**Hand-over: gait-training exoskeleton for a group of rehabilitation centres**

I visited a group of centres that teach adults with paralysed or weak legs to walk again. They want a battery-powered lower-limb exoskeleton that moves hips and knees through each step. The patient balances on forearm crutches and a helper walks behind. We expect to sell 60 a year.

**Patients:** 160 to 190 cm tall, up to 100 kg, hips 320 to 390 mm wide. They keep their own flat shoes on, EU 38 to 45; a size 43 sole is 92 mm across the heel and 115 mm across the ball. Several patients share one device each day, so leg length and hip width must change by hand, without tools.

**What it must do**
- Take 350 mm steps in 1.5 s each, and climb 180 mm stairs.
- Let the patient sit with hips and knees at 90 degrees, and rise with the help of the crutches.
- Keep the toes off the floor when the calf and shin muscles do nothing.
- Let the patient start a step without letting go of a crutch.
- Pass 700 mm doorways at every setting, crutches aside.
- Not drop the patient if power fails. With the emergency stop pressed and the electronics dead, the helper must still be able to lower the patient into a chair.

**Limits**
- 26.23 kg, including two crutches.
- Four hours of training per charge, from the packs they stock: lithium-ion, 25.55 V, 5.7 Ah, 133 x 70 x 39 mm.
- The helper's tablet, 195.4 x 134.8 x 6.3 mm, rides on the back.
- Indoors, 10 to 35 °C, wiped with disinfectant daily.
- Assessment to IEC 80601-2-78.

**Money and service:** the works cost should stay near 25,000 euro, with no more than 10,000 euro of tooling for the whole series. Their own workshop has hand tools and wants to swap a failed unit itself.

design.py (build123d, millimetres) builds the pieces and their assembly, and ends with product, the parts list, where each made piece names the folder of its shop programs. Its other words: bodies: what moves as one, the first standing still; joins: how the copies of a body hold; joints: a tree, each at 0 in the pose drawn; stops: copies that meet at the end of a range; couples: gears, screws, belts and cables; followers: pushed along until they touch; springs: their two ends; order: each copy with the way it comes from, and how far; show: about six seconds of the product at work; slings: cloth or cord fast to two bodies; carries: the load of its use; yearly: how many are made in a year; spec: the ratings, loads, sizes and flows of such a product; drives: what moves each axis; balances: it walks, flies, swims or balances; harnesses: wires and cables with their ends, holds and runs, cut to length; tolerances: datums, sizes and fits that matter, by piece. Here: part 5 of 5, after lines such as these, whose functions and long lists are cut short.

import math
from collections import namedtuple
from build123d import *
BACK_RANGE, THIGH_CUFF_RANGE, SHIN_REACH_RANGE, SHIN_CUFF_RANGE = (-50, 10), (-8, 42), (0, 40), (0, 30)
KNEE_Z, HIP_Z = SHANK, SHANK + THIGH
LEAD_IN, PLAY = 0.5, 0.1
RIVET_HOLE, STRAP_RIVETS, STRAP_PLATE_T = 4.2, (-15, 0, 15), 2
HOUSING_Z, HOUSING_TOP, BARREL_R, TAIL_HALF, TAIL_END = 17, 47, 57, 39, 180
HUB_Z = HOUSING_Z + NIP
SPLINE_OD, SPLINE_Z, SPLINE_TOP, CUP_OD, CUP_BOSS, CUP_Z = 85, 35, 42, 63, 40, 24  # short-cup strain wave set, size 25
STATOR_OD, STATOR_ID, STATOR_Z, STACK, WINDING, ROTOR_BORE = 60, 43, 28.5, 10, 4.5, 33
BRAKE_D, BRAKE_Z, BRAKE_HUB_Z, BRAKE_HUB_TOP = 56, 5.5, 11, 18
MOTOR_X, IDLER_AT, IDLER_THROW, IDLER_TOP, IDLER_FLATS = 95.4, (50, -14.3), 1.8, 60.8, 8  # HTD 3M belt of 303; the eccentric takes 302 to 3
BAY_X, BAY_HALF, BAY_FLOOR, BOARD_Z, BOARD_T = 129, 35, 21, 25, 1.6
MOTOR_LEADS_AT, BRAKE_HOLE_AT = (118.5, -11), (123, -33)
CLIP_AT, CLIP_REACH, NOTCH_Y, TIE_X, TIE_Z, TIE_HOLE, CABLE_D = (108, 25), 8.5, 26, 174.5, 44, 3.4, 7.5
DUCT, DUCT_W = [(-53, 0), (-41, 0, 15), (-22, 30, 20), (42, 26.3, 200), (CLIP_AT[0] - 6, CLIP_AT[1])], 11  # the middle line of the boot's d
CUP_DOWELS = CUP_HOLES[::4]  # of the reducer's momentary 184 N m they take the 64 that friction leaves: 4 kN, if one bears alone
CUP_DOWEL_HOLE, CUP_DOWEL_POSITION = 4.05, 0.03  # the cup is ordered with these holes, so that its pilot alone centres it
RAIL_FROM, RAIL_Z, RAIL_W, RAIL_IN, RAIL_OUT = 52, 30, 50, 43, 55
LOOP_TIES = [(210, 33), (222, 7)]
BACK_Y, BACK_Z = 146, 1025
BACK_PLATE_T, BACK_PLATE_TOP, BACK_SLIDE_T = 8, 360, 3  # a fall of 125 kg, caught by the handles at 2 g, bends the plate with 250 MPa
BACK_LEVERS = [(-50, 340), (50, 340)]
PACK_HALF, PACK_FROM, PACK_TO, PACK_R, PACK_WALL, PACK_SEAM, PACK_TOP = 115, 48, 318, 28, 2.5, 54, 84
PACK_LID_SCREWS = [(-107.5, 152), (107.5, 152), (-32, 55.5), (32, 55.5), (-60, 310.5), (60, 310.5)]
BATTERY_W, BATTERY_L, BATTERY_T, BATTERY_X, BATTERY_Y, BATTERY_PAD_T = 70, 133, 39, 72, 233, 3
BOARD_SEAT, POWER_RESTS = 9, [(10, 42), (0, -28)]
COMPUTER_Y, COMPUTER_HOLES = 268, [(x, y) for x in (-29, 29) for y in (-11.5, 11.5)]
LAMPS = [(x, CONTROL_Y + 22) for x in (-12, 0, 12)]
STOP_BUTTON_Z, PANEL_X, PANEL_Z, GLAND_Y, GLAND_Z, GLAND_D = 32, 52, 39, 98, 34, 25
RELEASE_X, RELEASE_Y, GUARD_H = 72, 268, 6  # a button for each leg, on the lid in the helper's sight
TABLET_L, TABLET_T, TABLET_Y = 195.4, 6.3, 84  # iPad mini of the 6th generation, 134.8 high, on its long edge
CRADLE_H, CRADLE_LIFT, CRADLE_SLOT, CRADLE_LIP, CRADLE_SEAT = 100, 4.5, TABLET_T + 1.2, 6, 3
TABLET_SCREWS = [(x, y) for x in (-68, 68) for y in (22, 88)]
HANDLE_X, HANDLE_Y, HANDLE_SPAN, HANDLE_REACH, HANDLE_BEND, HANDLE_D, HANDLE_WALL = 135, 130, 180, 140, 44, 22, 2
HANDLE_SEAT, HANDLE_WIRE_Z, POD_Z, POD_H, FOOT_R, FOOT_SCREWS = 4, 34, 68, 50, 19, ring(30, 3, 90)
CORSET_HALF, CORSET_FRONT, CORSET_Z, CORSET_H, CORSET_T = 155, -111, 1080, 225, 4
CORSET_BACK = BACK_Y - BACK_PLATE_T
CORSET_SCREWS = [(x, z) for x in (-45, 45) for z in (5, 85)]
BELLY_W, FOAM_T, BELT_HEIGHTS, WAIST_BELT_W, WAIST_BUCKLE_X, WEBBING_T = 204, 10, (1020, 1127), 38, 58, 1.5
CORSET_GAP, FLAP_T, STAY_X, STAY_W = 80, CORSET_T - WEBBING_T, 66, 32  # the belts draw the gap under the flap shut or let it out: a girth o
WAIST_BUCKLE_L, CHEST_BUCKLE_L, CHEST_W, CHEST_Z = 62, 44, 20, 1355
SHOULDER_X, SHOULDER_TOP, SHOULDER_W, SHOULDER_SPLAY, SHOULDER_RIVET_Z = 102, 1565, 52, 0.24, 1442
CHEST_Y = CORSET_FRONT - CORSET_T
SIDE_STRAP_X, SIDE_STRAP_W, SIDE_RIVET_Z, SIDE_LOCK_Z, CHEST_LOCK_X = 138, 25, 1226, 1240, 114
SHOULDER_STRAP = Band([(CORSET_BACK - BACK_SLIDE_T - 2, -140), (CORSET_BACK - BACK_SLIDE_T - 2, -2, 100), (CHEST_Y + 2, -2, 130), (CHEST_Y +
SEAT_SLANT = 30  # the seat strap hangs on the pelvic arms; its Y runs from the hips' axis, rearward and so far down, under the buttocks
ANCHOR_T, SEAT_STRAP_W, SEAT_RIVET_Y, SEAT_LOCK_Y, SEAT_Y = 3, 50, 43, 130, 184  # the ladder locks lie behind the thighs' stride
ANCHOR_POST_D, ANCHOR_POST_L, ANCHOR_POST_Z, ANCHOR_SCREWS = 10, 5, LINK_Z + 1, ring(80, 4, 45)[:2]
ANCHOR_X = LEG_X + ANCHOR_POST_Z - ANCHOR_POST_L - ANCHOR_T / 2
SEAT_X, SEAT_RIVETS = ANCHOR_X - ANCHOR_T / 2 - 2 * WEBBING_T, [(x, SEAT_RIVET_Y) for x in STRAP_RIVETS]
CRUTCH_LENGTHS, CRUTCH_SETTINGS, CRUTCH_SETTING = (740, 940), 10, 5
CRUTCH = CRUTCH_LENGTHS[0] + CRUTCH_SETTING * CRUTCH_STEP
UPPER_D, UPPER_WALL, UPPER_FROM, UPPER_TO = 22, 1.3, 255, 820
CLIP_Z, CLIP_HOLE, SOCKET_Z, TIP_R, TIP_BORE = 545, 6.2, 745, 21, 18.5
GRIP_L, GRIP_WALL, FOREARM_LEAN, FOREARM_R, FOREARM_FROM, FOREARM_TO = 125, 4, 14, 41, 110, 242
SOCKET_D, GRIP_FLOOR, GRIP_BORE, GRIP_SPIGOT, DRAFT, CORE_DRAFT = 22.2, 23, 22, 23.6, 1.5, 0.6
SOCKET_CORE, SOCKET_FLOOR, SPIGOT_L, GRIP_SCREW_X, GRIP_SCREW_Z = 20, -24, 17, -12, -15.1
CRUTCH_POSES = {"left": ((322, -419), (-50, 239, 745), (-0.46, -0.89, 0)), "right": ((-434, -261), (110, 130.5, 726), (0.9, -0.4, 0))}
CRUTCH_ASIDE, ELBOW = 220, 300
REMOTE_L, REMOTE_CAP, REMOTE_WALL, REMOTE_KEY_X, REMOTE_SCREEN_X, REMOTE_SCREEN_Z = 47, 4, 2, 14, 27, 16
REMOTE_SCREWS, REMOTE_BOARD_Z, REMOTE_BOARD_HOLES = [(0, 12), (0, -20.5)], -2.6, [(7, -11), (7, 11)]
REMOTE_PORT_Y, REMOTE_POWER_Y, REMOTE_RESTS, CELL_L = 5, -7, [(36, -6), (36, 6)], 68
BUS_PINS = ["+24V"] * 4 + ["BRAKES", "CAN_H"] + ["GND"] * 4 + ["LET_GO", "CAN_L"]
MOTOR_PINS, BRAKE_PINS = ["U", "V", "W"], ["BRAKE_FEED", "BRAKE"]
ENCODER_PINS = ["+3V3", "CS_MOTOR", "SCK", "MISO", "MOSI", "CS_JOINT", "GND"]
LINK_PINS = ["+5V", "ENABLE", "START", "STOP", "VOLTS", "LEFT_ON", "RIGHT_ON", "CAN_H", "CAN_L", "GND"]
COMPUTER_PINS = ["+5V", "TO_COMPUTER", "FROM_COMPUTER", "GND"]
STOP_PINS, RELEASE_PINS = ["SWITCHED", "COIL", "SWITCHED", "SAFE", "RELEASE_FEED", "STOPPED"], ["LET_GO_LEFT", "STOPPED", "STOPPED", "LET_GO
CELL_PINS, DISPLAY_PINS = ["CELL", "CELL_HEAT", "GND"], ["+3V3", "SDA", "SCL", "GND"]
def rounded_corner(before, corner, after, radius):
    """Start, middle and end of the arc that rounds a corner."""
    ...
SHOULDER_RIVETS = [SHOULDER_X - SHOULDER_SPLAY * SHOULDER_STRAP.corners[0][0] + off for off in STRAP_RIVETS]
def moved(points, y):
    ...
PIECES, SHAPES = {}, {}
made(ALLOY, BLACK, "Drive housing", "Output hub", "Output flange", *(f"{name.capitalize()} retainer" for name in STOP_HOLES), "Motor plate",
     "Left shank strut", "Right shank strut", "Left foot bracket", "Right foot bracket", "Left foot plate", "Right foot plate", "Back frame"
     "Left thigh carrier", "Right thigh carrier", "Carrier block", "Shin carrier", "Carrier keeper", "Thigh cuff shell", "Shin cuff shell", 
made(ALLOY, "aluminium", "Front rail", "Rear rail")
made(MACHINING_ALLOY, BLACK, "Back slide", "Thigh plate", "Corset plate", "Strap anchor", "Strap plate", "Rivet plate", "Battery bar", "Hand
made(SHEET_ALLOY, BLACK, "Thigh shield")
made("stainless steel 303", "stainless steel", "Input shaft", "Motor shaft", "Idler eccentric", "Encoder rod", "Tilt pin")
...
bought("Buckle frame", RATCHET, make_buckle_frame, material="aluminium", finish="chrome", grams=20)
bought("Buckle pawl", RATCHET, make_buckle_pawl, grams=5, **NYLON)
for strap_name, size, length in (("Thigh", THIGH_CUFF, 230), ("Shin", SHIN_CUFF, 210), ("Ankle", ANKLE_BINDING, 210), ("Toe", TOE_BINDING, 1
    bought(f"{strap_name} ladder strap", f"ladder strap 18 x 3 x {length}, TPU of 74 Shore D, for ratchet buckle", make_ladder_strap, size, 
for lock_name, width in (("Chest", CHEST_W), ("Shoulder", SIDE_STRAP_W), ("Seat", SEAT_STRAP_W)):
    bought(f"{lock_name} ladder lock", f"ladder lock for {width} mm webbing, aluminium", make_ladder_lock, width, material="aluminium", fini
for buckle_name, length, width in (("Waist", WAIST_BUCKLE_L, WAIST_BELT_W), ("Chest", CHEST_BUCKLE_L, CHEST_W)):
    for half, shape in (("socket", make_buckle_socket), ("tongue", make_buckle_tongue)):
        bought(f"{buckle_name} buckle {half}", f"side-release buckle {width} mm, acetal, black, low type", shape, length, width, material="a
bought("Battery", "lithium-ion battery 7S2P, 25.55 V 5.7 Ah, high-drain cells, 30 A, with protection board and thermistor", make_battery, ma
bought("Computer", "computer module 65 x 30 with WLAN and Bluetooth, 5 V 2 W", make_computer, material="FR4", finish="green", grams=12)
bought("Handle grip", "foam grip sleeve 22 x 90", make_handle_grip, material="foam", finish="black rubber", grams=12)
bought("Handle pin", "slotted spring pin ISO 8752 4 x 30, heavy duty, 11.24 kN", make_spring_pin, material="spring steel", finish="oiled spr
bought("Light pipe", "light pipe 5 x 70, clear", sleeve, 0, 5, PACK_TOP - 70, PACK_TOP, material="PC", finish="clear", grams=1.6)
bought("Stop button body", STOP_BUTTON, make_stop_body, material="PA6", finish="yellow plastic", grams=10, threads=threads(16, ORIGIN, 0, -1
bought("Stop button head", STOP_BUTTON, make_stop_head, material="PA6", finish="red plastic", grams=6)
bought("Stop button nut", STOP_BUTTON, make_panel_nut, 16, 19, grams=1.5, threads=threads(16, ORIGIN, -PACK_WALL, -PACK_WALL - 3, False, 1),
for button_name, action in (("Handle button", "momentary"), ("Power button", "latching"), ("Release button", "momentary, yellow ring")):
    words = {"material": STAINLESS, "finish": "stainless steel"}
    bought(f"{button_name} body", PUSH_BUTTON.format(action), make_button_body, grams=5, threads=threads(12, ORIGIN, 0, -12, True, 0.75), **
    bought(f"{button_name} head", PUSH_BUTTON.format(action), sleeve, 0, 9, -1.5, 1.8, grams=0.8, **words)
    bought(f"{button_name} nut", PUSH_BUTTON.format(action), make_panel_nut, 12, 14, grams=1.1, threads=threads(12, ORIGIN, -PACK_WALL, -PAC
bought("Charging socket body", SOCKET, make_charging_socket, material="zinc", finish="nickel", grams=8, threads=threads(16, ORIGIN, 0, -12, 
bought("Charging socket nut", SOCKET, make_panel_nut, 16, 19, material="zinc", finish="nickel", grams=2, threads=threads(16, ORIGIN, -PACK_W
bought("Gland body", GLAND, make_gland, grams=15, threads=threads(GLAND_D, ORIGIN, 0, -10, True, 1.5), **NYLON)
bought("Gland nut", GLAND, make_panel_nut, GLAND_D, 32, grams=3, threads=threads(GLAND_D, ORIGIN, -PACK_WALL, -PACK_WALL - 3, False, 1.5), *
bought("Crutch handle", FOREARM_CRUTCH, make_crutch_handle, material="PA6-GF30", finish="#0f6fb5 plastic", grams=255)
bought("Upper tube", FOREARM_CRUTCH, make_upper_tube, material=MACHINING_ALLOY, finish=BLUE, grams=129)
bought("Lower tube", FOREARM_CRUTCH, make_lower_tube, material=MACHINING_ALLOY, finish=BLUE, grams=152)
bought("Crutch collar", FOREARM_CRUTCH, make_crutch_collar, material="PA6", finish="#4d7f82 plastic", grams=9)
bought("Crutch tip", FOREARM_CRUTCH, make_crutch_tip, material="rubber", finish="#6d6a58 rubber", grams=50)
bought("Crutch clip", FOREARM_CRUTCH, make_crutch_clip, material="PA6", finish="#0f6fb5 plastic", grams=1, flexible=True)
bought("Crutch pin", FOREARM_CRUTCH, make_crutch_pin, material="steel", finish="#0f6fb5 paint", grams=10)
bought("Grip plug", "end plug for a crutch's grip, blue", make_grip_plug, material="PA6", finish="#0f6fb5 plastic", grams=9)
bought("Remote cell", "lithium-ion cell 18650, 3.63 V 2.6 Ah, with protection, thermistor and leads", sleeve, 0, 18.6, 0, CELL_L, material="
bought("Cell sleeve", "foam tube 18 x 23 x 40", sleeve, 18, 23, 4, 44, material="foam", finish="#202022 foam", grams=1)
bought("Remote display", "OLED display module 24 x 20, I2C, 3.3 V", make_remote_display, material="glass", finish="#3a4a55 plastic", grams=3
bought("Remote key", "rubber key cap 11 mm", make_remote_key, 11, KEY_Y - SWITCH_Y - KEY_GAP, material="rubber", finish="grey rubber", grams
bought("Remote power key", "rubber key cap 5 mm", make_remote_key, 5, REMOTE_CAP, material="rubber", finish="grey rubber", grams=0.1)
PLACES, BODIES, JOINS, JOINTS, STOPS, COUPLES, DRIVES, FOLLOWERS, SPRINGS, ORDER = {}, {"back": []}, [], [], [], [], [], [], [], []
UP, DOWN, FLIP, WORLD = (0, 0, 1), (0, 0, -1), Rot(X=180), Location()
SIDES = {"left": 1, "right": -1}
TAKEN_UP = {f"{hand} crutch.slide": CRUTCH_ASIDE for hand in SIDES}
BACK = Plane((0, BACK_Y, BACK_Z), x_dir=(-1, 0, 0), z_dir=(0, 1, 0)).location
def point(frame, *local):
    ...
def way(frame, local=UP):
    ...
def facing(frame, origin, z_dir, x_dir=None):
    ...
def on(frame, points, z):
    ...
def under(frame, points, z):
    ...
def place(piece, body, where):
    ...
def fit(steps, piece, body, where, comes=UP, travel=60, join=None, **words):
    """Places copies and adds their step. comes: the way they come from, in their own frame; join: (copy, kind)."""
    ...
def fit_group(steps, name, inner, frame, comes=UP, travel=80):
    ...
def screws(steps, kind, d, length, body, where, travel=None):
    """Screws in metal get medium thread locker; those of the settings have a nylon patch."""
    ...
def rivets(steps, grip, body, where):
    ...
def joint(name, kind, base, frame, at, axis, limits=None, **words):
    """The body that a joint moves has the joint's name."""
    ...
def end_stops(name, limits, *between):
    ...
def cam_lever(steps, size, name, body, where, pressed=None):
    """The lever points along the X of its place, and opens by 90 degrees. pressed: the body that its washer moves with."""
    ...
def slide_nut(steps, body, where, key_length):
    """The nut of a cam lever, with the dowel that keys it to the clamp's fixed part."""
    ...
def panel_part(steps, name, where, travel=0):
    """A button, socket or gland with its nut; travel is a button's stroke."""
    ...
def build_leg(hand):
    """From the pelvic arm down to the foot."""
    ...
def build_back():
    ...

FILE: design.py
def close_back():
    lid = fit(part := [], "Pack lid", "back", BACK)
    fit(part, "Light pipe", "back", on(BACK, LAMPS, 0), travel=80, join=(lid, "glue"))
    fit(part, "Tablet mount", "back", BACK * Pos(0, TABLET_Y, PACK_TOP))
    screws(part, "tapping", 2.9, 9.5, "back", on(BACK, moved(TABLET_SCREWS, TABLET_Y), PACK_TOP + CRADLE_SEAT))
    for side in SIDES.values():
        panel_part(part, "Release button", BACK * Pos(-side * RELEASE_X, RELEASE_Y, PACK_TOP), 1.5)
    fit_group(ORDER, "pack lid", part, BACK)
    screws(ORDER, "tapping", 2.9, 9.5, "back", on(BACK, PACK_LID_SCREWS, PACK_SEAM + 2.5), 40)


def front(x, z):
    """A place on the front of the corset or chest, with Z toward the viewer."""
    return facing(WORLD, (x, CHEST_Y, z), (0, -1, 0), (1, 0, 0))


def side_release_buckle(kind, body, where):
    """Gives socket and tongue."""
    halves = [place(f"{kind} buckle {half}", body, where) for half in ("socket", "tongue")]
    ORDER.append({"put": halves, "from": way(where), "travel": 20})
    return halves


def ladder_lock(steps, kind, body, where):
    """Gives the lock and its tab, which lies along X; the strap that it sets comes from the other side."""
    lock = fit(steps, f"{kind} ladder lock", body, where, travel=20)
    return lock, fit(steps, f"{kind} tab", body, where * Rot(X=-90), along=lock)  # a sleeve, sewn round the lock's bar


def thread(piece, body, where, *ends):
    """Threads a webbing; ends: (copy, join) for each of its ends. In a ladder lock it holds by its turn round the bar, like a knot."""
    strap = fit(ORDER, piece, body, where, in_place="threaded")
    JOINS.extend([strap, *end] for end in ends)
    return strap


def dress(plate):
    """Back slide, shoulder straps, corset and seat strap."""
    upper, face = "back height", BACK * Pos(Z=-BACK_PLATE_T - BACK_SLIDE_T)
    slide, straps = fit(part := [], "Back slide", upper, face), {}
    for hand, side in SIDES.items():
        straps[side] = fit(part, f"{hand.title()} shoulder strap", upper, facing(WORLD, (0, 0, SHOULDER_TOP), (1, 0, 0), (0, 1, 0)), (-1, 0, 0), 20)
        fit(part, "Strap plate", upper, face * Pos(-side * SHOULDER_RIVETS[1], SHOULDER_RIVET_Z - BACK_Z, -SHOULDER_STRAP.t) * FLIP, travel=10)
        rivets(part, STRAP_PLATE_T + SHOULDER_STRAP.t + BACK_SLIDE_T, upper, on(face, [(-side * x, SHOULDER_RIVET_Z - BACK_Z) for x in SHOULDER_RIVETS], BACK_SLIDE_T))
    fit(part, "Back pad", upper, face * Pos(Z=-FOAM_T), DOWN, 20, (slide, "glue"))  # back, lumbar and belly pad lie on self-adhesive hook tape
    fit_group(ORDER, "back slide", part, BACK, DOWN, 40)
    keys = [slide_nut(ORDER, "back", nut * Rot(Z=90), 16) for nut in under(face, BACK_LEVERS, 0)]
    studs = [cam_lever(ORDER, "Short", f"{hand} back lever", "back", BACK * Pos(x, y) * Rot(Z=180 * (x < 0))) for hand, (x, y) in zip(SIDES, BACK_LEVERS)]
    joint(upper, "slide", "back", face, (0, BACK_LEVERS[0][1], 0), (0, 1, 0), BACK_RANGE, holds_by=[slide, plate], after={f"{hand} back lever": 90 for hand in SIDES})
    end_stops(upper, BACK_RANGE[:1], studs[0], slide)
    end_stops(upper, BACK_RANGE[1:], keys[0], slide)
    corset = fit(ORDER, "Corset", "back", Pos(Z=CORSET_Z), (0, -1, 0), 40)
    inside = facing(WORLD, (0, CORSET_BACK - CORSET_T, CORSET_Z), (0, -1, 0), (1, 0, 0))
    fit(ORDER, "Eye spacer", "back", on(inside, CORSET_SCREWS, -CORSET_T), travel=10)
    clamp = fit(ORDER, "Corset plate", "back", inside, travel=20)
    screws(ORDER, "button", 4, 12, "back", on(inside, CORSET_SCREWS, 2))
    fit(ORDER, "Lumbar pad", "back", inside * Pos(Z=2), travel=20, join=(clamp, "glue"))
    fit(ORDER, "Belly pad", "back", front(0, CORSET_Z) * Pos(Z=-2 * CORSET_T - FOAM_T), DOWN, 20, (corset, "glue"))
    belly = fit(ORDER, "Belly flap", "back", front(0, CORSET_Z) * Pos(Z=-CORSET_T), join=(corset, "sew"))  # pad and flap are fast to the corset's right end; its left end slides between them, under the belts
    fit(ORDER, "Belly stay", "back", on(front(0, CORSET_Z), [(-STAY_X, 0), (STAY_X, 0)], -WEBBING_T), join=(belly, "sew"))
    fit(ORDER, "Belly band", "back", [front(0, z) * Pos(Z=-WEBBING_T) for z in (BELT_HEIGHTS[0] - 38, sum(BELT_HEIGHTS) / 2, BELT_HEIGHTS[1] + 44)], join=(belly, "sew"))
    for z in BELT_HEIGHTS:
        socket, _ = side_release_buckle("Waist", "back", front(WAIST_BUCKLE_X, z))
        thread("Long belt", "back", Pos(Z=z), (corset, "sew"), (socket, "sew"))
        thread("Short belt", "back", Pos(Z=z), (corset, "sew"))
    for side, half in zip((-1, 1), side_release_buckle("Chest", upper, front(0, CHEST_Z))):
        chest_lock, chest_tab = ladder_lock(ORDER, "Chest", upper, front(side * CHEST_LOCK_X, CHEST_Z) * Rot(Z=90 - side * 90))
        thread("Chest strap", upper, Pos(Z=CHEST_Z) * Rot(Y=90 - side * 90), (half, "sew"), (chest_lock, "tie"))
        side_lock, side_tab = ladder_lock(ORDER, "Shoulder", upper, front(side * SIDE_STRAP_X, SIDE_LOCK_Z) * Rot(Z=90))
        JOINS.extend([tab, straps[side], "sew"] for tab in (chest_tab, side_tab))
        thread("Side strap", upper, facing(WORLD, (side * SIDE_STRAP_X, 0, SIDE_RIVET_Z), (1, 0, 0), (0, 1, 0)), (side_lock, "tie"))
        rivet = BACK * Pos(-side * SIDE_STRAP_X, SIDE_RIVET_Z - BACK_Z)
        fit(ORDER, "Large washer M4", "back", rivet * Pos(Z=-BACK_PLATE_T - WEBBING_T) * FLIP, travel=10)
        rivets(ORDER, BACK_PLATE_T + WEBBING_T + 1, "back", rivet)
    fit(ORDER, "Chest tail", upper, front(-CHEST_BUCKLE_L - 2, CHEST_Z) * Pos(Z=2 * WEBBING_T + PLAY), join=("Chest strap-1", "sew"))
    seat_locks, sling = [], Pos(Z=HIP_Z) * Rot(X=-SEAT_SLANT)
    for hand, side in SIDES.items():
        arm, middle = f"{hand} hip tilt", facing(sling, (side * ANCHOR_X, 0, 0), (side, 0, 0), (0, 0, -side))
        where = facing(sling, (side * SEAT_X, SEAT_LOCK_Y, 0), (side, 0, 0), (0, -1, 0))
        seat_locks.append(ladder_lock(part := [], "Seat", arm, where)[0])
        fit(part, "Strap anchor", arm, middle * Pos(Z=-ANCHOR_T / 2), travel=20)
        fit(part, "Strap plate", arm, where * Pos(SEAT_LOCK_Y - SEAT_RIVET_Y, 0) * Rot(Z=90) * FLIP, travel=10)
        rivets(part, STRAP_PLATE_T + 2 * WEBBING_T + ANCHOR_T, arm, on(middle, SEAT_RIVETS, ANCHOR_T / 2))
        fit(ORDER, "Hip post", arm, on(middle, ANCHOR_SCREWS, ANCHOR_T / 2), DOWN, 10)
        fit_group(ORDER, f"{hand} anchor", part, where, DOWN, 30)
        screws(ORDER, "button", 5, 16, arm, under(middle, ANCHOR_SCREWS, -ANCHOR_T / 2))
    thread("Seat strap", "left hip tilt", sling, *((lock, "tie") for lock in seat_locks))


def crutch_frame(hand):
    (x, y), shaft, grip = CRUTCH_POSES[hand]
    up = Vector(shaft).normalized()
    lift = 5 * (1 - up.Z) + (TIP_R - 5) * math.hypot(up.X, up.Y)
    return Plane((x, y, lift), x_dir=Vector(grip) - up * up.dot(Vector(grip)), z_dir=up).location


REMOTE = crutch_frame("right") * Pos(GRIP_L, 0, CRUTCH)


def build_remote(steps, body, handle):
    fit(part := [], "Remote bottom", body, REMOTE)
    fit(part, "Remote board", body, REMOTE * Pos(Z=REMOTE_BOARD_Z))
    screws(part, "tapping", 2.2, 6.5, body, on(REMOTE, REMOTE_BOARD_HOLES, REMOTE_BOARD_Z + BOARD_T))
    floor = facing(REMOTE, (GRIP_FLOOR - GRIP_L, 0, 0), (1, 0, 0))
    cell = fit(part, "Remote cell", body, floor, DOWN)
    JOINS.append([fit(part, "Cell sleeve", body, floor, DOWN, 75, (cell, "press")), handle, "press"])
    top = fit(part, "Remote top", body, REMOTE)
    fit(part, "Remote display", body, REMOTE * Pos(REMOTE_SCREEN_X, 0, REMOTE_SCREEN_Z), join=(top, "glue"))
    for side in (1, -1):
        fit(part, "Remote key", body, facing(REMOTE, (REMOTE_KEY_X, side * 19.5, 0), (0, side, 0)), join=(top, "glue"))
    end = facing(REMOTE, (REMOTE_L, 0, 0), (1, 0, 0), (0, 1, 0))
    cap = fit(part, "Remote cap", body, end)
    screws(part, "tapping", 2.2, 6.5, body, on(end, REMOTE_SCREWS, 1.5))
    fit(part, "Remote power key", body, end * Pos(REMOTE_POWER_Y, 0, REMOTE_CAP), join=(cap, "glue"))
    fit_group(steps, "remote", part, end, travel=30)


def build_crutch(hand):
    frame, steps = crutch_frame(hand), []
    body, lower, lock = (f"{hand} crutch{n}" for n in ("", " length", " clip"))
    pin = frame * Pos(Z=CLIP_Z)
    unit = [("Upper tube", body, frame), ("Crutch handle", body, frame * Pos(Z=CRUTCH)), ("Lower tube", lower, frame), ("Crutch clip", lock, pin), ("Crutch pin", lock, pin),
            ("Crutch collar", body, frame * Pos(Z=UPPER_FROM)), ("Crutch tip", lower, frame)]
    steps.append({"put": [place(*part) for part in unit]})
    tube, handle, inner, clip, catch, *_ = steps[-1]["put"]
    if hand == "right":
        build_remote(steps, body, handle)
    else:
        fit(steps, "Grip plug", body, facing(frame, (GRIP_L, 0, CRUTCH), (1, 0, 0)))
    screws(steps, "tapping", 2.2, 9.5, body, under(frame, [(GRIP_L + GRIP_SCREW_X, 0)], CRUTCH + GRIP_SCREW_Z))
    aside = (SIDES[hand], -0.4, 0)
    fit_group(ORDER, body, steps, WORLD, aside, 200)
    joint(body, "turn-slide", "back", WORLD, point(frame, 0, 0, CRUTCH + ELBOW), aside, about=[-1, 0, 0], range={"slide": [0, CRUTCH_ASIDE], "turn": [0, 20]}, loose=True)
    joint(lock, "slide", body, pin, (0, 0, 0), (0, 1, 0), (0, 30), loose=True, holds_by=[clip, tube])  # it springs round the tube, and is pulled off to set the length
    joint(lower, "slide", body, pin, (0, 0, 0), DOWN, [round(length - CRUTCH, 1) for length in CRUTCH_LENGTHS], holds_by=[catch, inner], after={f"{body}.turn": 20, lock: 30}, comes_out=True)


BACK_PLATE = build_back()
LEGS = {hand: build_leg(hand) for hand in SIDES}
close_back()
dress(BACK_PLATE)
for crutch_hand in SIDES:
    build_crutch(crutch_hand)

# ================================================================ wiring
# Pack, 25.55 V: two batteries side by side, each behind 25 A; charged with 29.4 V and 7 A through the socket, a 10 A fuse and a diode.
# Drives, 25.55 V: each leg has a 30 A relay, a soft-start switch and a 15 A time-lag fuse in series, ahead of plugs with four contacts of 5 A each way.
#   A drive takes 0.5 A over a stride, 2 A in swing, 11 A at peak torque. Rising from a chair takes 22 A a leg for 3 s; the fuse bears 30 A for 5 s, and opens at a lasting 20 A.
#   A chopper holds the legs under 32 V when the drives brake.
# Stop button: one contact drops the relays, the second opens the switches and cuts the brakes' feed, so they close whatever the software does. The third makes, and feeds the release buttons.
#   The controller reads both relays' contacts, and does not start with a welded one.
# Release buttons: with the stop button latched, each lifts the brakes of one leg while it is held, without the electronics, so that helpers can seat the wearer.
#   A dropped relay loads that leg's motors with 0.22 ohm through the bridges' diodes: under 70 N m a knee gives way at about 45 degrees a second.
# Logic, 5 V 1 A, and brake release: from ahead of the main fuses, each behind 2 A. The logic stays on at a stop, and ends the session with a reserve in the batteries.
# Each motor module makes its own 3.3 V, takes its commands from the twisted CAN pair in the leg harness, and serves one drive:
#   the motor (9 A, 21 A peak; bridges of 50 A, MR30), the brake (0.3 A to lift, then pulsed to half; behind 1 A) and both encoders (SPI).
# The handle buttons go to inputs of the controller. The remote runs on its own 3.63 V cell and speaks Bluetooth to the computer.
HARNESSES = []
COLOURS = ["red", "orange", "yellow", "green", "blue", "white", "grey", "violet", "brown"]
CAN_PAIR = {"kind": "2xAWG26 silicone twisted pair", "d": 2.2, "from": "a", "to": "b",
            "cores": [[net, *[str(BUS_PINS.index(net) + 1)] * 2, colour, 0.05] for net, colour in (("CAN_H", "yellow"), ("CAN_L", "green"))]}


def plug(board, ref, **words):
    return {"board": board, "ref": ref, **words}


def terminal(copy, by, frame, at, out, row, **words):
    return {"on": copy, "by": by, "at": point(frame, *at), "out": way(frame, out), "row": way(frame, row), **words}


def hold(frame, at, along, **words):
    return {**words, "at": point(frame, *at), "along": way(frame, along)}


def led(frame, *points):
    return [point(frame, *p) for p in points]


def wires(nets, size, amps, colours=COLOURS):
    """Pin for pin from end a to end b."""
    return [[net, f"a.{k}", f"b.{k}", f"{size} silicone {'black' if net == 'GND' else colours[k - 1]}", amps] for k, net in enumerate(nets, 1)]


def bus_wires(leg=None):
    """leg: the hand, where the wires start at the power board."""
    own = lambda net: f"{net}_{leg.upper()}>{net}" if leg else net
    kinds = {"+24V": (own("+24V"), "AWG22 silicone red", 3.75), "GND": ("GND", "AWG22 silicone black", 3.75), "BRAKES": ("BRAKES", "AWG26 silicone orange", 0.6), "LET_GO": (own("LET_GO"), "AWG26 silicone white", 0.01)}
    return [[kinds[net][0], f"a.{k}", f"b.{k}", *kinds[net][1:]] for k, net in enumerate(BUS_PINS, 1) if net in kinds]


def harness(name, after, a, b, runs, cores, cables=(), **holds):
    HARNESSES.append({"name": name.capitalize(), "after": after, "ends": {"a": a, "b": b}, "holds": holds, "runs": runs, "wires": cores, "cables": list(cables)})


def wire_drive(name, drive):
    frame, module, after = drive["frame"], drive["driver"], drive["screwed"]
    harness(f"{name} motor", after, terminal(drive["stator"], "lead", frame, (*MOTOR_LEADS_AT, STATOR_Z + STACK + WINDING), UP, (0, 1, 0), pitch=2.4), plug(module, "J3", fitted_in_place=True),
            [["a", 48, *led(frame, (134, -11, 58)), "b"]], wires(MOTOR_PINS, "AWG18", 9, ["yellow", "green", "blue"]))
    outward = Vector(BRAKE_HOLE_AT[0] - MOTOR_X, BRAKE_HOLE_AT[1]).normalized()
    harness(f"{name} brake", after, terminal(drive["brake"], "lead", frame, Vector(MOTOR_X, 0, BRAKE_Z + 4) + outward * BRAKE_D / 2, outward, outward.cross(Vector(UP)), pitch=1.2), plug(module, "J5"),
            [["a", 95, *led(frame, (*BRAKE_HOLE_AT, HOUSING_Z), (*BRAKE_HOLE_AT, HOUSING_TOP), (131, -27, 55)), "b"]], wires(BRAKE_PINS, "AWG26", 0.3))
    harness(f"{name} encoders", after, plug(drive["encoder"], "J1"), plug(module, "J4"), [["a", 33, "b"]], wires(ENCODER_PINS, "AWG28", 0.03))


def wire_leg(hand, hip, knee):
    side, frame = SIDES[hand], hip["frame"]
    level, floor = HOUSING_TOP + CABLE_D / 2 + 1, RAIL_Z - RAIL_W / 2 + CABLE_D / 2
    arch, wall, notch = (171, 25, 55), (TAIL_END - 2, BAY_HALF - CABLE_D / 2, TIE_Z), (TAIL_END - 1, NOTCH_Y + 2, HOUSING_Z + 2)
    duct = [(p.X, p.Y, level) for k in range(1, len(DUCT) - 1) for p in rounded_corner(*DUCT[k - 1:k + 2], DUCT[k][2])]
    harness(f"{hand} leg", hip["wired"], plug("Power board-1", "J3" if side > 0 else "J4"), plug(hip["driver"], "J1", keyed="either socket serves"),
            [["a", 62, "gland"], {"via": ["gland", 180, [side * 195, 195, 1100], "arm", 207, [side * 256, 50, 1065], "boot"], "cover": "braid"},
             {"via": ["boot", 178, *led(frame, *duct), "clip"], "cover": "braid"}, ["clip", 42, "b"]],
            bus_wires(hand), [CAN_PAIR], gland=hold(BACK, (-side * (PACK_HALF + 4), GLAND_Y, GLAND_Z), (-side, 0, 0), by=f"Gland body-{1 if side > 0 else 2}"),
            arm=hold(hip["arm"], (0, 0, CABLE_D / 2 + 1), (hip["rear"], 0, 0), by=hip["arm clip"]), boot=hold(frame, (-BARREL_R - 1, 0, level), (1, 0, 0), by=hip["boot"]), clip=hold(frame, (*CLIP_AT, level), (1, 0, 0), by=hip["clip"]))
    # a loop that rolls between thigh plate and hip drive takes up the thigh's travel
    harness(f"{hand} thigh", hip["wired"], plug(hip["driver"], "J2", keyed="either socket serves"), plug(knee["driver"], "J2", keyed="either socket serves"),
            [["a", 37, *led(frame, arch), "hip", 61, *led(frame, notch, (190, 30, floor + 1)), "down", 58, *led(frame, (236, 22, floor + 1)), "back", 196,
              *led(frame, (195, 8, floor + 2), (176, -8, floor + 2), (195, -24, floor + 2), (240, -NOTCH_Y, floor + 1)), *led(knee["frame"], notch), "knee", 37, *led(knee["frame"], arch), "b"]], bus_wires(), [CAN_PAIR],
            down=hold(frame, (*LOOP_TIES[0], floor), (1, 0, 0), tie=hip["plate"]), back=hold(frame, (*LOOP_TIES[1], floor), (-1, 0, 0), tie=hip["plate"]),
            hip=hold(frame, wall, DOWN, tie=hip["housing"]), knee=hold(knee["frame"], wall, UP, tie=knee["housing"]))


def wire_back(after):
    power, controller = "Power board-1", "Controller-1"
    for k, (hand, side) in enumerate(SIDES.items(), 1):
        near = lambda *points: led(BACK, *[(-side * x, y, z) for x, y, z in points])
        harness(f"{hand} battery", after, terminal(f"Battery-{k}", "lead", BACK, (-side * 88, BATTERY_Y - BATTERY_L / 2, 32), (0, -1, 0), (1, 0, 0), pitch=5), plug(power, f"J{k}", keyed="either socket serves"),
                [["a", 110, *near((88, 132, 40), (80, 128, 58), (66, 140, 58)), "b"]], wires(["GND", f"BATTERY_{hand.upper()}"], "AWG12", 6, ["black", "red"]))
        top, corner = HANDLE_Y + HANDLE_SPAN, 0.3 * HANDLE_BEND
        tube = [(HANDLE_X, y, z) for y, z in ((top + 9, POD_Z), (top, POD_Z + 16), (top - corner, HANDLE_REACH - corner), (top - HANDLE_BEND, HANDLE_REACH), (HANDLE_Y + HANDLE_BEND, HANDLE_REACH),
                                              (HANDLE_Y + corner, HANDLE_REACH - corner), (HANDLE_Y, HANDLE_REACH - HANDLE_BEND), (HANDLE_Y, HANDLE_WIRE_Z + 10))]
        harness(f"{hand} handle button", after, terminal(f"Handle button body-{k}", "lead", BACK, (-side * HANDLE_X, top + POD_H - 18, POD_Z), (0, -1, 0), (1, 0, 0), pitch=1.2), plug(controller, f"J{k + 1}", fitted_in_place=True, keyed="by length"),
                [["a", 450, *near(*tube, (HANDLE_X - 10, HANDLE_Y, HANDLE_WIRE_Z), (PACK_HALF - 5, HANDLE_Y, HANDLE_WIRE_Z), (75, 148, 20)), "tape", 45, *near((25, 168, 28)), "b"]], wires([f"KEY_{hand.upper()}", "GND"], "AWG26", 0.01),
                tape=hold(BACK, (-side * 48, BATTERY_Y - BATTERY_L / 2 - 3.5, 18), (side, 0, 0), by="tape", on="Pack base-1"))
    wall = BATTERY_X - BATTERY_W / 2 - 4.3
    harness("stop button", after, terminal("Stop button body-1", "solder", BACK, (0, PACK_TO - 28, STOP_BUTTON_Z), (0, -1, 0), (1, 0, 0), pitch=3), plug(power, "J6"),
            [["a", 60, "upper", 57, "lower", 60, *led(BACK, (28, 160, 30)), "b"]], wires(STOP_PINS, "AWG24", 1.2),
            **{name: hold(BACK, (wall, y, 20), (0, -1, 0), by="tape", on="Pack base-1") for name, y in (("upper", 250), ("lower", 195))})
    harness("power button", after, terminal("Power button body-1", "solder", BACK, (PANEL_X, PACK_FROM + 18, PANEL_Z), (0, 1, 0), (1, 0, 0), pitch=5), plug(power, "J7", keyed="by length"),
            [["a", 32, "b"]], wires(["BUTTON", "SWITCHED"], "AWG24", 1.6))
    buttons = {hand: terminal(f"Release button body-{k}", "solder", BACK, (-side * RELEASE_X, RELEASE_Y, PACK_TOP - 18), DOWN, (1, 0, 0), pitch=5) for k, (hand, side) in enumerate(SIDES.items(), 1)}
    HARNESSES.append({"name": "Release buttons", "after": after, "ends": {"a": plug(power, "J9"), **buttons}, "holds": {"fork": hold(BACK, (-23, 190, 55), (0, 1, 0))},
                      "runs": [["a", 60, "fork"], ["fork", 115, "left"], ["fork", 150, "right"]],
                      "wires": [[net, f"a.{k}", end, f"AWG24 silicone {COLOURS[k - 1]}", 0.6] for k, (net, end) in enumerate(zip(RELEASE_PINS, ("left.1", "left.2", "right.1", "right.2")), 1)]})
    harness("charging socket", after, terminal("Charging socket body-1", "solder", BACK, (-PANEL_X, PACK_FROM + 12, PANEL_Z), (0, 1, 0), (1, 0, 0), pitch=5), plug(power, "J5"),
            [["a", 85, *led(BACK, (-53, 79, 41), (-69, 86, 47), (-75, 74, 49), (-64, 71, 42)), "b"]], wires(["CHARGER", "GND"], "AWG16", 7))
    harness("controller link", after, plug(power, "J8"), plug(controller, "J1"), [["a", 45, "b"]], wires(LINK_PINS, "AWG26", 0.5))
    harness("computer link", after, plug(controller, "J4"), terminal("Computer-1", "JST GH 4", BACK, (16, COMPUTER_Y - 8.5, BOARD_SEAT + 6), UP, (1, 0, 0)), [["a", 40, "b"]], wires(COMPUTER_PINS, "AWG26", 0.4))


def wire_remote():
    board = "Remote board-1"
    harness("remote cell", "Remote cell-1", terminal("Remote cell-1", "lead", REMOTE, (GRIP_FLOOR + CELL_L - GRIP_L, 0, 0), (1, 0, 0), (0, -1, 0), pitch=1.5), plug(board, "J2"), [["a", 37, "b"]], wires(CELL_PINS, "AWG26", 0.3))
    harness("remote display", "Remote cell-1", terminal("Remote display-1", "lead", REMOTE, (REMOTE_SCREEN_X + 6, -4, REMOTE_SCREEN_Z), DOWN, (0, 1, 0), pitch=1), plug(board, "J3"), [["a", 62, "b"]], wires(DISPLAY_PINS, "AWG30", 0.02))


for leg_hand, (hip_drive, knee_drive) in LEGS.items():
    wire_drive(f"{leg_hand} hip", hip_drive)
    wire_drive(f"{leg_hand} knee", knee_drive)
    wire_leg(leg_hand, hip_drive, knee_drive)
wire_back("@rear Handle-2")
wire_remote()

def copies(piece):
    make, *sizes = SHAPES[piece]
    shape = make(*sizes)
    return [where * shape for where in PLACES[piece]]


def gait(left, right, seconds):
    legs = {f"{hand} {name}": angle for hand, angles in zip(SIDES, (left, right)) for name, angle in zip(("hip", "knee", "ankle"), angles)}
    return {"move": {**legs, "left crutch.turn": right[1] // 8, "right crutch.turn": left[1] // 8}, "seconds": seconds}


if __name__ == "__main__":
    assembly = Compound(children=[
        *copies("Drive housing"),  # Drive housing
        *copies("Output hub"),  # Output hub
        *copies("Output flange"),  # Output flange
        *copies("Left hip retainer"),  # Left hip retainer
        *copies("Left knee retainer"),  # Left knee retainer
        *copies("Right hip retainer"),  # Right hip retainer
        *copies("Right knee retainer"),  # Right knee retainer
        *copies("Motor plate"),  # Motor plate
        *copies("Rail seat"),  # Rail seat
        *copies("Thigh slider"),  # Thigh slider
        *copies("Lock plate"),  # Lock plate
        *copies("Left knee link"),  # Left knee link
        *copies("Right knee link"),  # Right knee link
        *copies("Shank bar"),  # Shank bar
        *copies("Shank lock"),  # Shank lock
        *copies("Left shank strut"),  # Left shank strut
        *copies("Right shank strut"),  # Right shank strut
        *copies("Left foot bracket"),  # Left foot bracket
        *copies("Right foot bracket"),  # Right foot bracket
        *copies("Left foot plate"),  # Left foot plate
        *copies("Right foot plate"),  # Right foot plate
        *copies("Back frame"),  # Back frame
        *copies("Back plate"),  # Back plate
        *copies("Width slide"),  # Width slide
        *copies("Left pelvic arm"),  # Left pelvic arm
        *copies("Right pelvic arm"),  # Right pelvic arm
        *copies("Left thigh carrier"),  # Left thigh carrier
        *copies("Right thigh carrier"),  # Right thigh carrier
        *copies("Carrier block"),  # Carrier block
        *copies("Shin carrier"),  # Shin carrier
        *copies("Carrier keeper"),  # Carrier keeper
        *copies("Thigh cuff shell"),  # Thigh cuff shell
        *copies("Shin cuff shell"),  # Shin cuff shell
        *copies("Cuff plate"),  # Cuff plate
        *copies("Front rail"),  # Front rail
        *copies("Rear rail"),  # Rear rail
        *copies("Back slide"),  # Back slide
        *copies("Thigh plate"),  # Thigh plate
        *copies("Corset plate"),  # Corset plate
        *copies("Strap anchor"),  # Strap anchor
        *copies("Strap plate"),  # Strap plate
        *copies("Rivet plate"),  # Rivet plate
        *copies("Battery bar"),  # Battery bar
        *copies("Handle"),  # Handle
        *copies("Handle foot"),  # Handle foot
        *copies("Thigh shield"),  # Thigh shield
        *copies("Input shaft"),  # Input shaft
        *copies("Motor shaft"),  # Motor shaft
        *copies("Idler eccentric"),  # Idler eccentric
        *copies("Encoder rod"),  # Encoder rod
        *copies("Tilt pin"),  # Tilt pin
        *copies("Ankle link"),  # Ankle link
        *copies("Ankle pin"),  # Ankle pin
        *copies("Slide nut"),  # Slide nut
        *copies("Ankle plunger"),  # Ankle plunger
        *copies("Ankle spring"),  # Ankle spring
        *copies("Hip cover"),  # Hip cover
        *copies("Knee cover"),  # Knee cover
        *copies("Hip lid"),  # Hip lid
        *copies("Knee lid"),  # Knee lid
        *copies("Cable boot"),  # Cable boot
        *copies("Thigh cuff liner"),  # Thigh cuff liner
        *copies("Shin cuff liner"),  # Shin cuff liner
        *copies("Left foot tray"),  # Left foot tray
        *copies("Right foot tray"),  # Right foot tray
        *copies("Pack base"),  # Pack base
        *copies("Pack lid"),  # Pack lid
        *copies("Tablet mount"),  # Tablet mount
        *copies("Button pod"),  # Button pod
        *copies("Remote top"),  # Remote top
        *copies("Remote bottom"),  # Remote bottom
        *copies("Remote cap"),  # Remote cap
        *copies("Tread"),  # Tread
        *copies("Thigh buckle strap"),  # Thigh buckle strap
        *copies("Shin buckle strap"),  # Shin buckle strap
        *copies("Ankle buckle strap"),  # Ankle buckle strap
        *copies("Toe buckle strap"),  # Toe buckle strap
        *copies("Corset"),  # Corset
        *copies("Left shoulder strap"),  # Left shoulder strap
        *copies("Right shoulder strap"),  # Right shoulder strap
        *copies("Seat strap"),  # Seat strap
        *copies("Thigh cuff pad"),  # Thigh cuff pad
        *copies("Shin cuff pad"),  # Shin cuff pad
        *copies("Belly flap"),  # Belly flap
        *copies("Short belt"),  # Short belt
        *copies("Long belt"),  # Long belt
        *copies("Chest strap"),  # Chest strap
        *copies("Chest tail"),  # Chest tail
        *copies("Belly band"),  # Belly band
        *copies("Belly stay"),  # Belly stay
        *copies("Side strap"),  # Side strap
        *copies("Shoulder tab"),  # Shoulder tab
        *copies("Chest tab"),  # Chest tab
        *copies("Seat tab"),  # Seat tab
        *copies("Battery pad"),  # Battery pad
        *copies("Back pad"),  # Back pad
        *copies("Lumbar pad"),  # Lumbar pad
        *copies("Belly pad"),  # Belly pad
        *copies("Heat pad"),  # Heat pad
        *copies("Motor module"),  # Motor module
        *copies("Encoder board"),  # Encoder board
        *copies("Power board"),  # Power board
        *copies("Controller"),  # Controller
        *copies("Remote board"),  # Remote board
        *copies("Roller outer ring"),  # Roller outer ring
        *copies("Roller inner ring"),  # Roller inner ring
        *copies("Circular spline"),  # Circular spline
        *copies("Flexspline"),  # Flexspline
        *copies("Wave generator"),  # Wave generator
        *copies("Input bearing inner"),  # Input bearing inner
        *copies("Input bearing outer"),  # Input bearing outer
        *copies("Motor bearing inner"),  # Motor bearing inner
        *copies("Motor bearing outer"),  # Motor bearing outer
        *copies("Stator"),  # Stator
        *copies("Rotor"),  # Rotor
        *copies("Brake body"),  # Brake body
        *copies("Brake disc"),  # Brake disc
        *copies("Motor pulley"),  # Motor pulley
        *copies("Gear pulley"),  # Gear pulley
        *copies("Timing belt"),  # Timing belt
        *copies("Output seal"),  # Output seal
        *copies("Pulley key"),  # Pulley key
        *copies("Encoder magnet"),  # Encoder magnet
        *copies("Standoff"),  # Standoff
        *copies("Cable clip"),  # Cable clip
        *copies("Hip post"),  # Hip post
        *copies("Eye spacer"),  # Eye spacer
        *copies("Stop pin"),  # Stop pin
        *copies("Thigh key pin"),  # Thigh key pin
        *copies("Shin key pin"),  # Shin key pin
        *copies("Cup dowel"),  # Cup dowel
        *copies("Thrust screw"),  # Thrust screw
        *copies("Large washer M4"),  # Large washer M4
        *copies("Ankle bush"),  # Ankle bush
        *copies("Ankle circlip"),  # Ankle circlip
        *copies("Short cam stud"),  # Short cam stud
        *copies("Short cam washer"),  # Short cam washer
        *copies("Short cam lever"),  # Short cam lever
        *copies("Long cam stud"),  # Long cam stud
        *copies("Long cam washer"),  # Long cam washer
        *copies("Long cam lever"),  # Long cam lever
        *copies("Shin cam stud"),  # Shin cam stud
        *copies("Shin cam washer"),  # Shin cam washer
        *copies("Shin cam lever"),  # Shin cam lever
        *copies("Shank cam stud"),  # Shank cam stud
        *copies("Shank cam washer"),  # Shank cam washer
        *copies("Shank cam lever"),  # Shank cam lever
        *copies("Short strap rivet"),  # Short strap rivet
        *copies("Long strap rivet"),  # Long strap rivet
        *copies("Buckle frame"),  # Buckle frame
        *copies("Buckle pawl"),  # Buckle pawl
        *copies("Thigh ladder strap"),  # Thigh ladder strap
        *copies("Shin ladder strap"),  # Shin ladder strap
        *copies("Ankle ladder strap"),  # Ankle ladder strap
        *copies("Toe ladder strap"),  # Toe ladder strap
        *copies("Chest ladder lock"),  # Chest ladder lock
        *copies("Shoulder ladder lock"),  # Shoulder ladder lock
        *copies("Seat ladder lock"),  # Seat ladder lock
        *copies("Waist buckle socket"),  # Waist buckle socket
        *copies("Waist buckle tongue"),  # Waist buckle tongue
        *copies("Chest buckle socket"),  # Chest buckle socket
        *copies("Chest buckle tongue"),  # Chest buckle tongue
        *copies("Battery"),  # Battery
        *copies("Computer"),  # Computer
        *copies("Handle grip"),  # Handle grip
        *copies("Handle pin"),  # Handle pin
        *copies("Light pipe"),  # Light pipe
        *copies("Stop button body"),  # Stop button body
        *copies("Stop button head"),  # Stop button head
        *copies("Stop button nut"),  # Stop button nut
        *copies("Handle button body"),  # Handle button body
        *copies("Handle button head"),  # Handle button head
        *copies("Handle button nut"),  # Handle button nut
        *copies("Power button body"),  # Power button body
        *copies("Power button head"),  # Power button head
        *copies("Power button nut"),  # Power button nut
        *copies("Release button body"),  # Release button body
        *copies("Release button head"),  # Release button head
        *copies("Release button nut"),  # Release button nut
        *copies("Charging socket body"),  # Charging socket body
        *copies("Charging socket nut"),  # Charging socket nut
        *copies("Gland body"),  # Gland body
        *copies("Gland nut"),  # Gland nut
        *copies("Crutch handle"),  # Crutch handle
        *copies("Upper tube"),  # Upper tube
        *copies("Lower tube"),  # Lower tube
        *copies("Crutch collar"),  # Crutch collar
        *copies("Crutch tip"),  # Crutch tip
        *copies("Crutch clip"),  # Crutch clip
        *copies("Crutch pin"),  # Crutch pin
        *copies("Grip plug"),  # Grip plug
        *copies("Remote cell"),  # Remote cell
        *copies("Cell sleeve"),  # Cell sleeve
        *copies("Remote display"),  # Remote display
        *copies("Remote key"),  # Remote key
        *copies("Remote power key"),  # Remote power key
        *copies("Dowel 6x20"),  # Dowel 6x20
        *copies("Sunk screw M4x16"),  # Sunk screw M4x16
        *copies("Washer M4"),  # Washer M4
        *copies("Button screw M4x10"),  # Button screw M4x10
        *copies("Tapping screw 2.9x9.5"),  # Tapping screw 2.9x9.5
        *copies("Tapping screw 2.2x6.5"),  # Tapping screw 2.2x6.5
        *copies("Washer M8"),  # Washer M8
        *copies("Cap screw M8x30"),  # Cap screw M8x30
        *copies("Cap screw M3x10"),  # Cap screw M3x10
        *copies("Washer M5"),  # Washer M5
        *copies("Button screw M5x8"),  # Button screw M5x8
        *copies("Sunk screw M3x12"),  # Sunk screw M3x12
        *copies("Sunk screw M3x8"),  # Sunk screw M3x8
        *copies("Cap screw M4x10"),  # Cap screw M4x10
        *copies("Dowel 3x10"),  # Dowel 3x10
        *copies("Button screw M3x12"),  # Button screw M3x12
        *copies("Dowel 4x16"),  # Dowel 4x16
        *copies("Set screw M3x6"),  # Set screw M3x6
        *copies("Button screw M3x20"),  # Button screw M3x20
        *copies("Button screw M3x8"),  # Button screw M3x8
        *copies("Button screw M3x6"),  # Button screw M3x6
        *copies("Sunk screw M5x25"),  # Sunk screw M5x25
        *copies("Cap screw M5x12"),  # Cap screw M5x12
        *copies("Dowel 5x30"),  # Dowel 5x30
        *copies("Cap screw M3x8"),  # Cap screw M3x8
        *copies("Dowel 4x40"),  # Dowel 4x40
        *copies("Set screw M10x10"),  # Set screw M10x10
        *copies("Set screw M8x8"),  # Set screw M8x8
        *copies("Dowel 6x28"),  # Dowel 6x28
        *copies("Sunk screw M6x16"),  # Sunk screw M6x16
        *copies("Washer M6"),  # Washer M6
        *copies("Cap screw M6x35"),  # Cap screw M6x35
        *copies("Button screw M5x35"),  # Button screw M5x35
        *copies("Button screw M5x16"),  # Button screw M5x16
        *copies("Rivet 4x9"),  # Rivet 4x9
        *copies("Dowel 6x16"),  # Dowel 6x16
        *copies("Button screw M4x12"),  # Button screw M4x12
        *copies("Rivet 4x10.5"),  # Rivet 4x10.5
        *copies("Rivet 4x8"),  # Rivet 4x8
        *copies("Tapping screw 2.2x9.5"),  # Tapping screw 2.2x9.5
    ])

product = {
    "name": "Lower-limb rehabilitation exoskeleton",
    "yearly": 60,
    "pieces": PIECES,
    "bodies": BODIES,
    "joins": JOINS,
    "joints": JOINTS,
    "stops": STOPS,
    "couples": COUPLES,
    "drives": DRIVES,
    "followers": FOLLOWERS,
    "springs": SPRINGS,
    "slings": [["Seat strap-1", "left hip tilt", "right hip tilt"], ["Side strap-1", "back height", "back"], ["Side strap-2", "back height", "back"]],
    "harnesses": HARNESSES,
    "order": ORDER,
    "tolerances": {"Output hub": {"general": "ISO 2768-mK", "datums": [[CUP_BOSS / 2 - 1, 0, CUP_Z], [CUP_BOSS / 2, 0, CUP_Z + LEAD_IN]],  # the cup's seat and its pilot
                                  "features": [{"at": point(WORLD, x, y, (HUB_Z + CUP_Z) / 2), "size": "H7", "position": CUP_DOWEL_POSITION} for x, y in CUP_DOWELS]}},
    "balances": True,  # it walks; the wearer keeps the balance, on the crutches
    "carries": [{"on": ["Left foot plate-1", "Right foot plate-1"], "newtons": 1000}],  # a wearer of 100 kg; the trays lie flat on the plates
    "show": [{"move": TAKEN_UP, "seconds": 0.6},
             gait((36, 62, -8), (-3, 2, -2), 0.8), gait((22, 4, 6), (-14, 6, -14), 0.7), gait((-3, 2, -2), (36, 62, -8), 0.8), gait((-14, 6, -14), (22, 4, 6), 0.7),
             gait((72, 88, -10), (0, 0, 0), 1.2), gait((0, 0, 0), (0, 0, 0), 0.9), gait((0, 0, 0), (72, 88, -10), 1), gait((0, 0, 0), (0, 0, 0), 0.9)],
    "spec": {"grams": 26230, "volts": 25.55, "run_hours": 4},
}
